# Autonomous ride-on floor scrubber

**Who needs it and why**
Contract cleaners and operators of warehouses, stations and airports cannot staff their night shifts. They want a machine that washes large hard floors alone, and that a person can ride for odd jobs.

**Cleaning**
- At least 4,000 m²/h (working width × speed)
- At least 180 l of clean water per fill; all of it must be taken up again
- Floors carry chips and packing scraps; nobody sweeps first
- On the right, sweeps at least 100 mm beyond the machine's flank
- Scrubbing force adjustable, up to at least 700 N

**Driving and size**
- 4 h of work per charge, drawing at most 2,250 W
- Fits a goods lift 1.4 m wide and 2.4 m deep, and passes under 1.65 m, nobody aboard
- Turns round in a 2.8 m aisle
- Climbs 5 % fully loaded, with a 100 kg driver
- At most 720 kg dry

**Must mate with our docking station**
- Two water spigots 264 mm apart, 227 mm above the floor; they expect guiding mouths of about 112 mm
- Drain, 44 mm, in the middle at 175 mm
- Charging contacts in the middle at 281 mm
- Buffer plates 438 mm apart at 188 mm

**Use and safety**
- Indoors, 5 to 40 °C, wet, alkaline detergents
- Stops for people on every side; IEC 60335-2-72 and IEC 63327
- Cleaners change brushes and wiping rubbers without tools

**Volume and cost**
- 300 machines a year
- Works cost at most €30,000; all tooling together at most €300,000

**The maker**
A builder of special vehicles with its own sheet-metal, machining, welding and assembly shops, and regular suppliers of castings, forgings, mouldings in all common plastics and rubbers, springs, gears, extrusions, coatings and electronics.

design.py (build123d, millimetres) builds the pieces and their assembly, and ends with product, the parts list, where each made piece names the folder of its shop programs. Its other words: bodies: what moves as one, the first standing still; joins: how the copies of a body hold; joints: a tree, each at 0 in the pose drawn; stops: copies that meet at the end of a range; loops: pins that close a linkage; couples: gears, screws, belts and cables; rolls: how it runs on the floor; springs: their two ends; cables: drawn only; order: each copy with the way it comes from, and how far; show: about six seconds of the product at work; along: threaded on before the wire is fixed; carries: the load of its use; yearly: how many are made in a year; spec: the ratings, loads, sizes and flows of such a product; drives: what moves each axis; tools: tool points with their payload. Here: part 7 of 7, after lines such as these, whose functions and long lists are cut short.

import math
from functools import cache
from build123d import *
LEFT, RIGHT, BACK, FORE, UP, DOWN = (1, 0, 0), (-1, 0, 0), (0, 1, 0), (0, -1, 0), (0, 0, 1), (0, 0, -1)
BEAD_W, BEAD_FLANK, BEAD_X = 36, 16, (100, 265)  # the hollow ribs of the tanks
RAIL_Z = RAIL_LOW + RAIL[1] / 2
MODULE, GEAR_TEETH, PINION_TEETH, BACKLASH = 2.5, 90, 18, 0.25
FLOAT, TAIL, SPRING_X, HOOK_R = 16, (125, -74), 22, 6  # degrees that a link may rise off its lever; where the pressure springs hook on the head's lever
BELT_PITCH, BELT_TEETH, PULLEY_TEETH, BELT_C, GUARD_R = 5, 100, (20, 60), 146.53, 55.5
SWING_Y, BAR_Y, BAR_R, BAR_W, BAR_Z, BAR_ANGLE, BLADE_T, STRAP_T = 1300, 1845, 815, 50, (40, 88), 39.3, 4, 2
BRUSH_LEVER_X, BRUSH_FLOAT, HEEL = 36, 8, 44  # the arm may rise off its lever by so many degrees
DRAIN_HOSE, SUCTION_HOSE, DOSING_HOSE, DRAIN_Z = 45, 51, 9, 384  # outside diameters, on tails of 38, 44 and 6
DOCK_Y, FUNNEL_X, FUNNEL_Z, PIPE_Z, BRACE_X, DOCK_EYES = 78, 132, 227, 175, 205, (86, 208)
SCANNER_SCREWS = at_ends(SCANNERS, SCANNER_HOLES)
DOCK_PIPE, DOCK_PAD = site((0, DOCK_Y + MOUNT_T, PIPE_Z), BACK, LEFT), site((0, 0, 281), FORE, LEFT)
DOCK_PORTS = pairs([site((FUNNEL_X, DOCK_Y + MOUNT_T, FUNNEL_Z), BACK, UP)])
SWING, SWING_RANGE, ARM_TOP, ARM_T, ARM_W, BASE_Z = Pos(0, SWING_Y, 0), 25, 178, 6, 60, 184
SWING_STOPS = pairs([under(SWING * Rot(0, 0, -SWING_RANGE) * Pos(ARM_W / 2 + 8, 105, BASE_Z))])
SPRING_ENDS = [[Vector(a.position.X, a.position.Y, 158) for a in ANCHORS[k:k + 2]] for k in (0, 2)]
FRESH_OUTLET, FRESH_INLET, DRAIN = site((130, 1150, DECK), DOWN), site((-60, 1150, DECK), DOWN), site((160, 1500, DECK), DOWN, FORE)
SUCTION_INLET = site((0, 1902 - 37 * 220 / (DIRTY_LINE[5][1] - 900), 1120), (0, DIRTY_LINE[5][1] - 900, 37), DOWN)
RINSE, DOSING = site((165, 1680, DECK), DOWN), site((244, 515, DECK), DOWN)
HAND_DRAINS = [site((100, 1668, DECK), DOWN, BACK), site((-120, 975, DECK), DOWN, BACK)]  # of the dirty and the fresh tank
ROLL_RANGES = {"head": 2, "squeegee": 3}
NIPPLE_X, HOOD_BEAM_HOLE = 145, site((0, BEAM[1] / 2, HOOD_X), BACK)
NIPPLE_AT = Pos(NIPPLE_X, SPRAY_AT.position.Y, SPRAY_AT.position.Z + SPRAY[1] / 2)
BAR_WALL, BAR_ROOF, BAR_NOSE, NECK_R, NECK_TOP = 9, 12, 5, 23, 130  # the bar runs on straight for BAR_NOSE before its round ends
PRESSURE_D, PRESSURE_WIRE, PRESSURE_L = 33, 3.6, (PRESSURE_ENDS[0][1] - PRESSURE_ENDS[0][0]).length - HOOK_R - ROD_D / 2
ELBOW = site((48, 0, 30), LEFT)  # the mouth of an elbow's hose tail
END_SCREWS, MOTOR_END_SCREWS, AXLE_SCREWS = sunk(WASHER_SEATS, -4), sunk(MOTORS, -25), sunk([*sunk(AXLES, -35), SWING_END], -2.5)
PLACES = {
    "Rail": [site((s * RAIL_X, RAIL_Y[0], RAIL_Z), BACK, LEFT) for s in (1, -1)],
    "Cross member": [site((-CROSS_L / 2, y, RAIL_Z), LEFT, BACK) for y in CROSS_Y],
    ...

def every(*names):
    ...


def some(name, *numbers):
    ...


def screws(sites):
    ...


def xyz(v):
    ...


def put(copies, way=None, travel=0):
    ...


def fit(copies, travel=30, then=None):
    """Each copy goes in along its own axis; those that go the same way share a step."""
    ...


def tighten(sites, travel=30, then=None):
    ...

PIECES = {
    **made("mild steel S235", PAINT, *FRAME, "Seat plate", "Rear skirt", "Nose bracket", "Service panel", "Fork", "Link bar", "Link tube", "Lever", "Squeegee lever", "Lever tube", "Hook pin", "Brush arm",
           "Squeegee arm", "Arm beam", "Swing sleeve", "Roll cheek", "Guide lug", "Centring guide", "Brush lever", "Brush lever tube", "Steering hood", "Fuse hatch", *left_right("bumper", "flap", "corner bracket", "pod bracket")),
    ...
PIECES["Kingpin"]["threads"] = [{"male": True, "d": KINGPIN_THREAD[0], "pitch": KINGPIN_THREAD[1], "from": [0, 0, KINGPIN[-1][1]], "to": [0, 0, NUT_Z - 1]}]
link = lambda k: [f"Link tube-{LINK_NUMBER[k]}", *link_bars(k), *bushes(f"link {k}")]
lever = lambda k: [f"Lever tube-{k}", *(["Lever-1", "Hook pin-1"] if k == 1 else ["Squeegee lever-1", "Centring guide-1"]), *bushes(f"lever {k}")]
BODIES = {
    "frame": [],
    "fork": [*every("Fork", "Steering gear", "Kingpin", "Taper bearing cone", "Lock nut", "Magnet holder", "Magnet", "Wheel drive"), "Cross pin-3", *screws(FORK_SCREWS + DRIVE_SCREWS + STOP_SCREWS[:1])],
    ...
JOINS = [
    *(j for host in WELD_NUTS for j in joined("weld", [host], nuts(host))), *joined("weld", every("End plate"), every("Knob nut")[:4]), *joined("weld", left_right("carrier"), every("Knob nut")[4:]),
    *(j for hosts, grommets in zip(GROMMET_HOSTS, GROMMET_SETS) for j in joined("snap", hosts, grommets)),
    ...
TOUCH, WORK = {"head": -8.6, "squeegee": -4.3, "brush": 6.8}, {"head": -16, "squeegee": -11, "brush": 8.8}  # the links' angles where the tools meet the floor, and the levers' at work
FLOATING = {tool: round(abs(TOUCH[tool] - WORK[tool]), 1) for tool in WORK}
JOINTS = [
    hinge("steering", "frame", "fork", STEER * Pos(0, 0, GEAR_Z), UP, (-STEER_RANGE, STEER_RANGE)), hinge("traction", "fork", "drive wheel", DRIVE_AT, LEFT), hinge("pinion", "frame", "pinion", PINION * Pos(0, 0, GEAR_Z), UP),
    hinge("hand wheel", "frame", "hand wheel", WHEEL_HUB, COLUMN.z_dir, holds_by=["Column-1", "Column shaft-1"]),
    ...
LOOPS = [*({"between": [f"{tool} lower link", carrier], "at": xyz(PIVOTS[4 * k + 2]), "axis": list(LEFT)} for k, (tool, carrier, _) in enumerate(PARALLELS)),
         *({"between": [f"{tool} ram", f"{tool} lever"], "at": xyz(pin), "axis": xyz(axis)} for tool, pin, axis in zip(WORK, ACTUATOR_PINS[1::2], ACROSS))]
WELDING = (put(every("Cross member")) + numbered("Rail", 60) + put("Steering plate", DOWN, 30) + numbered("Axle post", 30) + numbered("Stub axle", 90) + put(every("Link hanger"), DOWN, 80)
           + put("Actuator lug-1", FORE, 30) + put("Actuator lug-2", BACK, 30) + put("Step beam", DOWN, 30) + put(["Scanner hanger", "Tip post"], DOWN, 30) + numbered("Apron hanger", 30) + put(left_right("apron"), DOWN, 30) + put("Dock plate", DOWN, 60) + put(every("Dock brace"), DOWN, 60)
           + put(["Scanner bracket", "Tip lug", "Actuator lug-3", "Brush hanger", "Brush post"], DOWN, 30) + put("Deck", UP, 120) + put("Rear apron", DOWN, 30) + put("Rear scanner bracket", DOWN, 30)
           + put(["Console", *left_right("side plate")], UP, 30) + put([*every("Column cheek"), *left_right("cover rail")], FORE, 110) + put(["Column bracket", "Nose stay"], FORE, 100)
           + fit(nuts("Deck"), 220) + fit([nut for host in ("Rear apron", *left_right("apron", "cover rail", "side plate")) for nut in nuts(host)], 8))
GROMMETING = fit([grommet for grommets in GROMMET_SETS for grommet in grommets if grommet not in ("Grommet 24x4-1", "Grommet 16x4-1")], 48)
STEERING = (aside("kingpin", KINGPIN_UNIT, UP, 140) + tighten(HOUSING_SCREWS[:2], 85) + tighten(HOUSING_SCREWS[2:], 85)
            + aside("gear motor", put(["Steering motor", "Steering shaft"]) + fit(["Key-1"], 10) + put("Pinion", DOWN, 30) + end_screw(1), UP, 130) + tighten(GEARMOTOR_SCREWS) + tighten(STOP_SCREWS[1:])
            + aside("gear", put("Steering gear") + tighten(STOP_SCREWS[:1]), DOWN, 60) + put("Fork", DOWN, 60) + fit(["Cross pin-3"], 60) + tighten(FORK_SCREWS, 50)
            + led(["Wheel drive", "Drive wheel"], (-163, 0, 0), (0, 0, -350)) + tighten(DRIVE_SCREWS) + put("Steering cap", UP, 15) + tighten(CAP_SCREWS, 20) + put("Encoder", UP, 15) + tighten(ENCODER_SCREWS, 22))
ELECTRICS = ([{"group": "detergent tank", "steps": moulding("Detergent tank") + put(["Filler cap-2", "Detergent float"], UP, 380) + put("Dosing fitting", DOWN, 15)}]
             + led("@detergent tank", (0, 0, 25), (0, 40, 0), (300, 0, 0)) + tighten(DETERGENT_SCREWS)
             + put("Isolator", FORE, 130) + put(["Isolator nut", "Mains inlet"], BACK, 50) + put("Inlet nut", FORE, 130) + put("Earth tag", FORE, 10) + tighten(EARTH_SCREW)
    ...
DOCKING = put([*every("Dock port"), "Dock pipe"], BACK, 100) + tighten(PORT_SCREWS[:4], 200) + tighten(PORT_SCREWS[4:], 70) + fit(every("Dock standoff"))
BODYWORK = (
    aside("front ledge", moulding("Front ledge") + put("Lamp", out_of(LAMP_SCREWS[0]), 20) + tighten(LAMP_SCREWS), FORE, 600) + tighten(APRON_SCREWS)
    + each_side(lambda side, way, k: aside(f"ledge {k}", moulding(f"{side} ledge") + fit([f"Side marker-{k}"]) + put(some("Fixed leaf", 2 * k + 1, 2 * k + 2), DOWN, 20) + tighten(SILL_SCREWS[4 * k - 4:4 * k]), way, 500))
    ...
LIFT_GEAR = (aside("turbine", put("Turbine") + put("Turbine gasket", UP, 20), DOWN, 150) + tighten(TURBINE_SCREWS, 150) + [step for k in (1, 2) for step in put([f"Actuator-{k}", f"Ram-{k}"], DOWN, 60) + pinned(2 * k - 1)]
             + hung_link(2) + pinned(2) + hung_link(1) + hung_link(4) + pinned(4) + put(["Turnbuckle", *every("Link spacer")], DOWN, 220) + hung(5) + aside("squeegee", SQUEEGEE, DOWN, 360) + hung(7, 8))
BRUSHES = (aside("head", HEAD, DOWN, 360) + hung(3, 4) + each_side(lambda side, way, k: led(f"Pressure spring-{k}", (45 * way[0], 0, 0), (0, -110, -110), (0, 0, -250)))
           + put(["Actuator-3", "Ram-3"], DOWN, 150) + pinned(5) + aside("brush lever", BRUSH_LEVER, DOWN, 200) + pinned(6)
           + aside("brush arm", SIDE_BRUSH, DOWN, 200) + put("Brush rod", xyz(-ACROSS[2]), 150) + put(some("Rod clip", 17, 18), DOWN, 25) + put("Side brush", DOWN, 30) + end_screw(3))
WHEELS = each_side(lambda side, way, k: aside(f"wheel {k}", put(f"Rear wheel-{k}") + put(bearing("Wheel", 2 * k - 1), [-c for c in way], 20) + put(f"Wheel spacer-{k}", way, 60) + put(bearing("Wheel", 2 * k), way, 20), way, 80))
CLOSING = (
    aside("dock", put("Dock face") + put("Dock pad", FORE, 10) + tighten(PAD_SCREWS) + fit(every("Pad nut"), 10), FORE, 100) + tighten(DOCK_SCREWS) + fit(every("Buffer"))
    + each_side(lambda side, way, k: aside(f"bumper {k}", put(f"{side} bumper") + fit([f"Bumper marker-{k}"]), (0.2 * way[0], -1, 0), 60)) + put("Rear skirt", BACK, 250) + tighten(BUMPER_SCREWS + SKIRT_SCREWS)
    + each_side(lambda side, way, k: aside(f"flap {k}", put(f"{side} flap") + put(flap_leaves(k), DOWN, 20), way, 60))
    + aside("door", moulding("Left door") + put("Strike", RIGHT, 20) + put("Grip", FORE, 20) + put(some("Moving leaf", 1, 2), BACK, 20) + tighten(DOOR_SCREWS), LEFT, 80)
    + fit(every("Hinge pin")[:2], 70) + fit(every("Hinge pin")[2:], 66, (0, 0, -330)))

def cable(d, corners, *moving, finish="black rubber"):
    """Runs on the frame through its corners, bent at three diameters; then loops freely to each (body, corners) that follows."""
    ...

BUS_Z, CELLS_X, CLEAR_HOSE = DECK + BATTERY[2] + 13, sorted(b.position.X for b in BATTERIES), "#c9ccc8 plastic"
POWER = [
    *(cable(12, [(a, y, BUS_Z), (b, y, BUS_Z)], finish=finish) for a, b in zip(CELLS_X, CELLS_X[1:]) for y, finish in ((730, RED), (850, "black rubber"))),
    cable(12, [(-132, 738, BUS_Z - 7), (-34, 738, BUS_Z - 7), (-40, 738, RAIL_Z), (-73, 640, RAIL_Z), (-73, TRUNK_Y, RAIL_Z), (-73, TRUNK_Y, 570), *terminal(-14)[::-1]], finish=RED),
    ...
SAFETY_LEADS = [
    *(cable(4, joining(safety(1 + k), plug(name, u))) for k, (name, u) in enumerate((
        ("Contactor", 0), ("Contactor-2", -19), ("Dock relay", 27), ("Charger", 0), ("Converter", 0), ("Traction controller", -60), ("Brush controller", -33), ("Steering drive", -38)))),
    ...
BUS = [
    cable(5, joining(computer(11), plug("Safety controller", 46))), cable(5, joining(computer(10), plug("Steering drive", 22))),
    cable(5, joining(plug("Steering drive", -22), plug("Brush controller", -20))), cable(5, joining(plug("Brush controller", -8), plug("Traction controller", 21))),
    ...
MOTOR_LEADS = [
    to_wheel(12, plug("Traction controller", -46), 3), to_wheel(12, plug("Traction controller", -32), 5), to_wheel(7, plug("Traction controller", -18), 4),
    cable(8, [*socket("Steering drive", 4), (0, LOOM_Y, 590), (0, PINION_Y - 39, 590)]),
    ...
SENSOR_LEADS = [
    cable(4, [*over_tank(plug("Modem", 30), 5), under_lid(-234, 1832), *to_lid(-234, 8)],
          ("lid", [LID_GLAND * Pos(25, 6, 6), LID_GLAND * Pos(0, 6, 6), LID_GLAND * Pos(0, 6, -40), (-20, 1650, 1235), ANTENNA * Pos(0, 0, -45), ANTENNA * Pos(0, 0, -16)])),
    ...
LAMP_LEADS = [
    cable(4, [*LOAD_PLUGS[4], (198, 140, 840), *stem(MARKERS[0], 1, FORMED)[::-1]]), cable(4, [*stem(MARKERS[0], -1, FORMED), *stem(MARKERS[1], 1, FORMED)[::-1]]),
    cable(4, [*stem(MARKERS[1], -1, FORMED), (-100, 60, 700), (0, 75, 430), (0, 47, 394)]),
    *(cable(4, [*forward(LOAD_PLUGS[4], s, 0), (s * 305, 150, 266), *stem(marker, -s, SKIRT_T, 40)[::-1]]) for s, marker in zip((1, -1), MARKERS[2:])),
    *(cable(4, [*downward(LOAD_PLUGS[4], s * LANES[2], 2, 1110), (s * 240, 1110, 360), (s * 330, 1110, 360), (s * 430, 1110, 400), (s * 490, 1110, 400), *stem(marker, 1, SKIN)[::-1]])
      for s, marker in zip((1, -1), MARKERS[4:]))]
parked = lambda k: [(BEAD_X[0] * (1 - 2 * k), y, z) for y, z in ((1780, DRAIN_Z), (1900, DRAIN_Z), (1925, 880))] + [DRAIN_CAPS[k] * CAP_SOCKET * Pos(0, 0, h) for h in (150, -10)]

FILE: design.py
HOSES = [
    cable(17, [FRESH_OUTLET * Pos(0, 0, 30), (130, 1150, 310), (53, 1172, 310), (53, 1172, 372)], finish=CLEAR_HOSE),
    cable(14, [(40, 1115, 384), (40, 1062, 384), (95, 1062, 384)], finish=CLEAR_HOSE),
    cable(14, [(140, 965, 362), (140, 965, 310), (NIPPLE_X, 860, 345)], ("head", [(NIPPLE_X, 757, 205), NIPPLE_AT * Pos(0, 0, 26)]), finish=CLEAR_HOSE),  # its bow gives the head its whole travel
    cable(DOSING_HOSE, [DOSING * Pos(0, 0, 18), (244, 515, 392), (166, 540, 396), (166, 925, 396), (60, 935, RAIL_Z), (30, 990, RAIL_Z), (5, 990, RAIL_Z)], finish=CLEAR_HOSE),
    cable(DOSING_HOSE, [(5, 1012, RAIL_Z), (95, 1012, RAIL_Z)], finish=CLEAR_HOSE),
    cable(19, [DOCK_PORTS[1] * Pos(0, 0, 26), (-FUNNEL_X, 140, FUNNEL_Z), (-182, 235, 310), (-182, 520, 340), (-190, 700, 352), (-150, 900, 352), (-60, 1050, 340), (-60, 1150, 340), FRESH_INLET * Pos(0, 0, 30)], finish=CLEAR_HOSE),
    cable(19, [DOCK_PORTS[0] * Pos(0, 0, 26), (FUNNEL_X, 150, FUNNEL_Z), (160, 282, 300), (286, 300, 305), (286, 520, 340), (182, 640, 356), (182, 1100, 356), (205, 1400, 350), (205, 1600, 340), (165, 1680, 330), RINSE * Pos(0, 0, 30)], finish=CLEAR_HOSE),
    cable(DRAIN_HOSE, [DRAIN * Pos(0, 0, 40), (160, 1500, 322), (175, 1300, 321), (175, 640, 316), (278, 480, 200), (278, 114, PIPE_Z), DOCK_PIPE * ELBOW]),  # it falls all the way to the dock's coupling
    cable(DRAIN_HOSE, [HAND_DRAINS[0] * ELBOW, *parked(0)]),  # these two are taken down at a gully
    cable(DRAIN_HOSE, [HAND_DRAINS[1] * ELBOW, (-120, 1080, 407), (-272, 1220, 345), (-272, 1640, 345), (-BEAD_X[0], 1720, 385), *parked(1)]),
    cable(SUCTION_HOSE, [SUCTION_INLET * ELBOW, (0, 1932, 985), (0, 1930, 700), (0, 1874, 420), (0, 1874, 330)], ("squeegee", [(0, BAR_Y, 150), (0, BAR_Y, NECK_TOP)]))]  # a stretch hose
CABLES = POWER + SAFETY_LEADS + BUS + MOTOR_LEADS + SENSOR_LEADS + LAMP_LEADS + HOSES

product = {
    "name": "Autonomous ride-on floor scrubber", "yearly": 300, "pieces": PIECES, "bodies": BODIES, "joins": JOINS, "joints": JOINTS, "loops": LOOPS,
    "couples": [{"follows": "pinion", "drive": "steering", "ratio": -GEAR_TEETH / PINION_TEETH, "between": ["Pinion-1", "Steering gear-1"]},
                *({"follows": f"{name} rotor", "drive": f"{name} roller", "ratio": PULLEY_TEETH[1] / PULLEY_TEETH[0], "between": [f"Small pulley-{k}", f"Large pulley-{k}"], "belt": f"Belt-{k}"} for name, k in (("front", 1), ("rear", 2)))],
    "stops": [*({"joint": "swing", "at": s * SWING_RANGE, "between": ["Squeegee arm-1", stop]} for s, stop in zip((-1, 1), screws(SWING_STOPS))),
              *({"joint": f"{tool} float", "at": at, "between": [link(2 * k)[0], lever(k)[1]]} for tool, k in (("head", 1), ("squeegee", 2)) for at in (0, FLOAT)),
              *({"joint": "brush float", "at": at, "between": ["Brush arm-1", "Brush lever-1"]} for at in (0, BRUSH_FLOAT)),
              *({"joint": "head roll", "at": s * ROLL_RANGES["head"], "between": ["Hood-1", lug]} for s, lug in zip((-1, 1), every("Head lug"))),
              *({"joint": "squeegee roll", "at": s * ROLL_RANGES["squeegee"], "between": ["Bar holder-1", "Roll cheek-1"]} for s in (-1, 1))],
    "springs": [*({"copy": f"Centring spring-{k + 1}", "from": ["squeegee base", xyz(a)], "to": ["squeegee arm", xyz(b)]} for k, (a, b) in enumerate(SPRING_ENDS)),
                *({"copy": f"Pressure spring-{k + 1}", "from": ["head lever", xyz(at)], "to": ["head yoke", xyz(at * Pos(0, 0, PRESSURE_L))]} for k, at in enumerate(PLACES["Pressure spring"]))],
    "rolls": {"along": list(FORE), "wheels": [["traction", "Drive wheel-1"], ["left wheel", "Rear wheel-1"], ["right wheel", "Rear wheel-2"]], "driven_by": "traction"},
    "drives": [{"joint": "traction", "by": ["Wheel drive-1", "Drive wheel-1"], "rated": 120, "peak": 300, "speed": 573, "brake": True},
               {"joint": "steering", "by": ["Steering motor-1", "Steering shaft-1"], "rated": 110, "peak": 220, "speed": 60},
               *({"joint": f"{name} roller", "by": [f"Roller motor-{k}", f"Motor shaft-{k}"], "rated": 7.2, "peak": 15, "speed": 5700} for name, k in (("front", 1), ("rear", 2))),
               {"joint": "side brush", "by": ["Brush motor-1", "Brush shaft-1"], "rated": 6, "peak": 14, "speed": 540},
               *({"joint": f"{tool} lift", "by": [f"Actuator-{k}", f"Ram-{k}"], "rated": arm * 2.5, "peak": arm * 3, "speed": 5, "brake": True} for tool, k, arm in (("head", 1, 82), ("squeegee", 2, 85), ("brush", 3, 58)))],
    "tools": [{"on": "Debris tray-1", "at": [0, 1175, 120], "payload_kg": 9}],
    # The 25.6 V rail comes from four 80 Ah batteries, through the isolator to the fuse block, where each branch has its fuse:
    #   200 A, 35 mm2: two contactors in series, each fed by one channel of the safety controller, which reads their mirror contacts and precharges the drives. Behind them:
    #     traction controller (150 A peak): wheel motor, brake and encoder; inputs from pedal and seat switch
    #     brush controller: two roller motors (38 A each) and the turbine (23 A)
    #     fuse box, 30 A: steering drive, with the steering motor and encoder
    #     fuse box, 10 A: side brush drive, which holds its motor (4 A) under 9.3 A, trips after 2 s over 5 A, and reports the current
    #     fuse box, 20 A: board (15 A fuse), with three actuators and their potentiometers, horn, water pump, valve, dosing pump, lamps, level sender and two float switches
    #       the board sounds the horn before it starts by itself and while it reverses; the button in the dash bridges that output
    #   100 A, 16 mm2: the charger (70 A), fed from the fused mains inlet, whose earth goes to its own screw on the frame; its interlock contact stops the drives while the cord is in
    #   100 A, 16 mm2: the dock's contacts, dead until the dock relay closes
    #   30 A, 4 mm2: fuse box, 5 A: safety controller, with three scanners, beacon, column and the three coils; fuse box, 10 A: converter. The key switches both off.
    # Stop buttons, scanners and the second channel of both encoders go to the safety controller, which also has a torque-off lead to each drive but the side brush's; without power the brake falls in.
    # The 12 V rail (12 A) comes from the converter and feeds modem and computer, and through this the five cameras, lidar, display and service socket.
    # One CAN bus joins computer, safety controller, batteries, the four drives and the board.
    "cables": CABLES,
    "order": [{"group": "frame", "steps": WELDING}, *put("@frame"), *GROMMETING, *put("Scanner-1", (1, -1, 0), 110), *put("Scanner-2", (-1, 1, 0), 110), *put("Scanner-3", RIGHT, 10), *tighten(SCANNER_SCREWS), *DOCKING, *STEERING, *LIFT_GEAR, *WHEELS, *fit(some("Axle washer", 1, 2)), *tighten(AXLE_SCREWS[:2]), *ELECTRICS, *BODYWORK, *BRUSHES, *CLOSING],
    "show": [{"move": {**{f"{tool} lift": angle for tool, angle in WORK.items()}, **{f"{tool} float": angle for tool, angle in FLOATING.items()}, "side brush": 180}, "seconds": 1.2}, {"light": True, "seconds": 0.3},
             {"move": {"traction": 300, "front roller": 1800, "rear roller": -1800, "side brush": 900}, "seconds": 2, "steady": True},
             {"move": {"steering": 60, "hand wheel": 180, "swing": -15, "front roller": 2700, "rear roller": -2700, "side brush": 1260}, "seconds": 1},
             {"move": {"steering": -35, "hand wheel": -105, "swing": 12, "front roller": 3600, "rear roller": -3600, "side brush": 1620}, "seconds": 1},
             {"move": {"steering": 0, "hand wheel": 0, "swing": 0}, "seconds": 0.5},
             {"move": {"head lift": 6, "head float": 0, "squeegee lift": 6, "squeegee float": 0, "brush lift": 0, "brush float": 0}, "seconds": 1}],
    "carries": [{"on": ["Seat-1"], "newtons": 1000}, {"on": ["Fresh tank-1"], "newtons": 2000}, {"on": ["Dirty tank-1"], "newtons": 2200}],
    # The body is 1944 x 1138; the side brush stands beyond it.
    "spec": {"size": [None, None, 1471], "grams": 632000, "volts": 25.6, "watts": 2250, "run_hours": 4}}
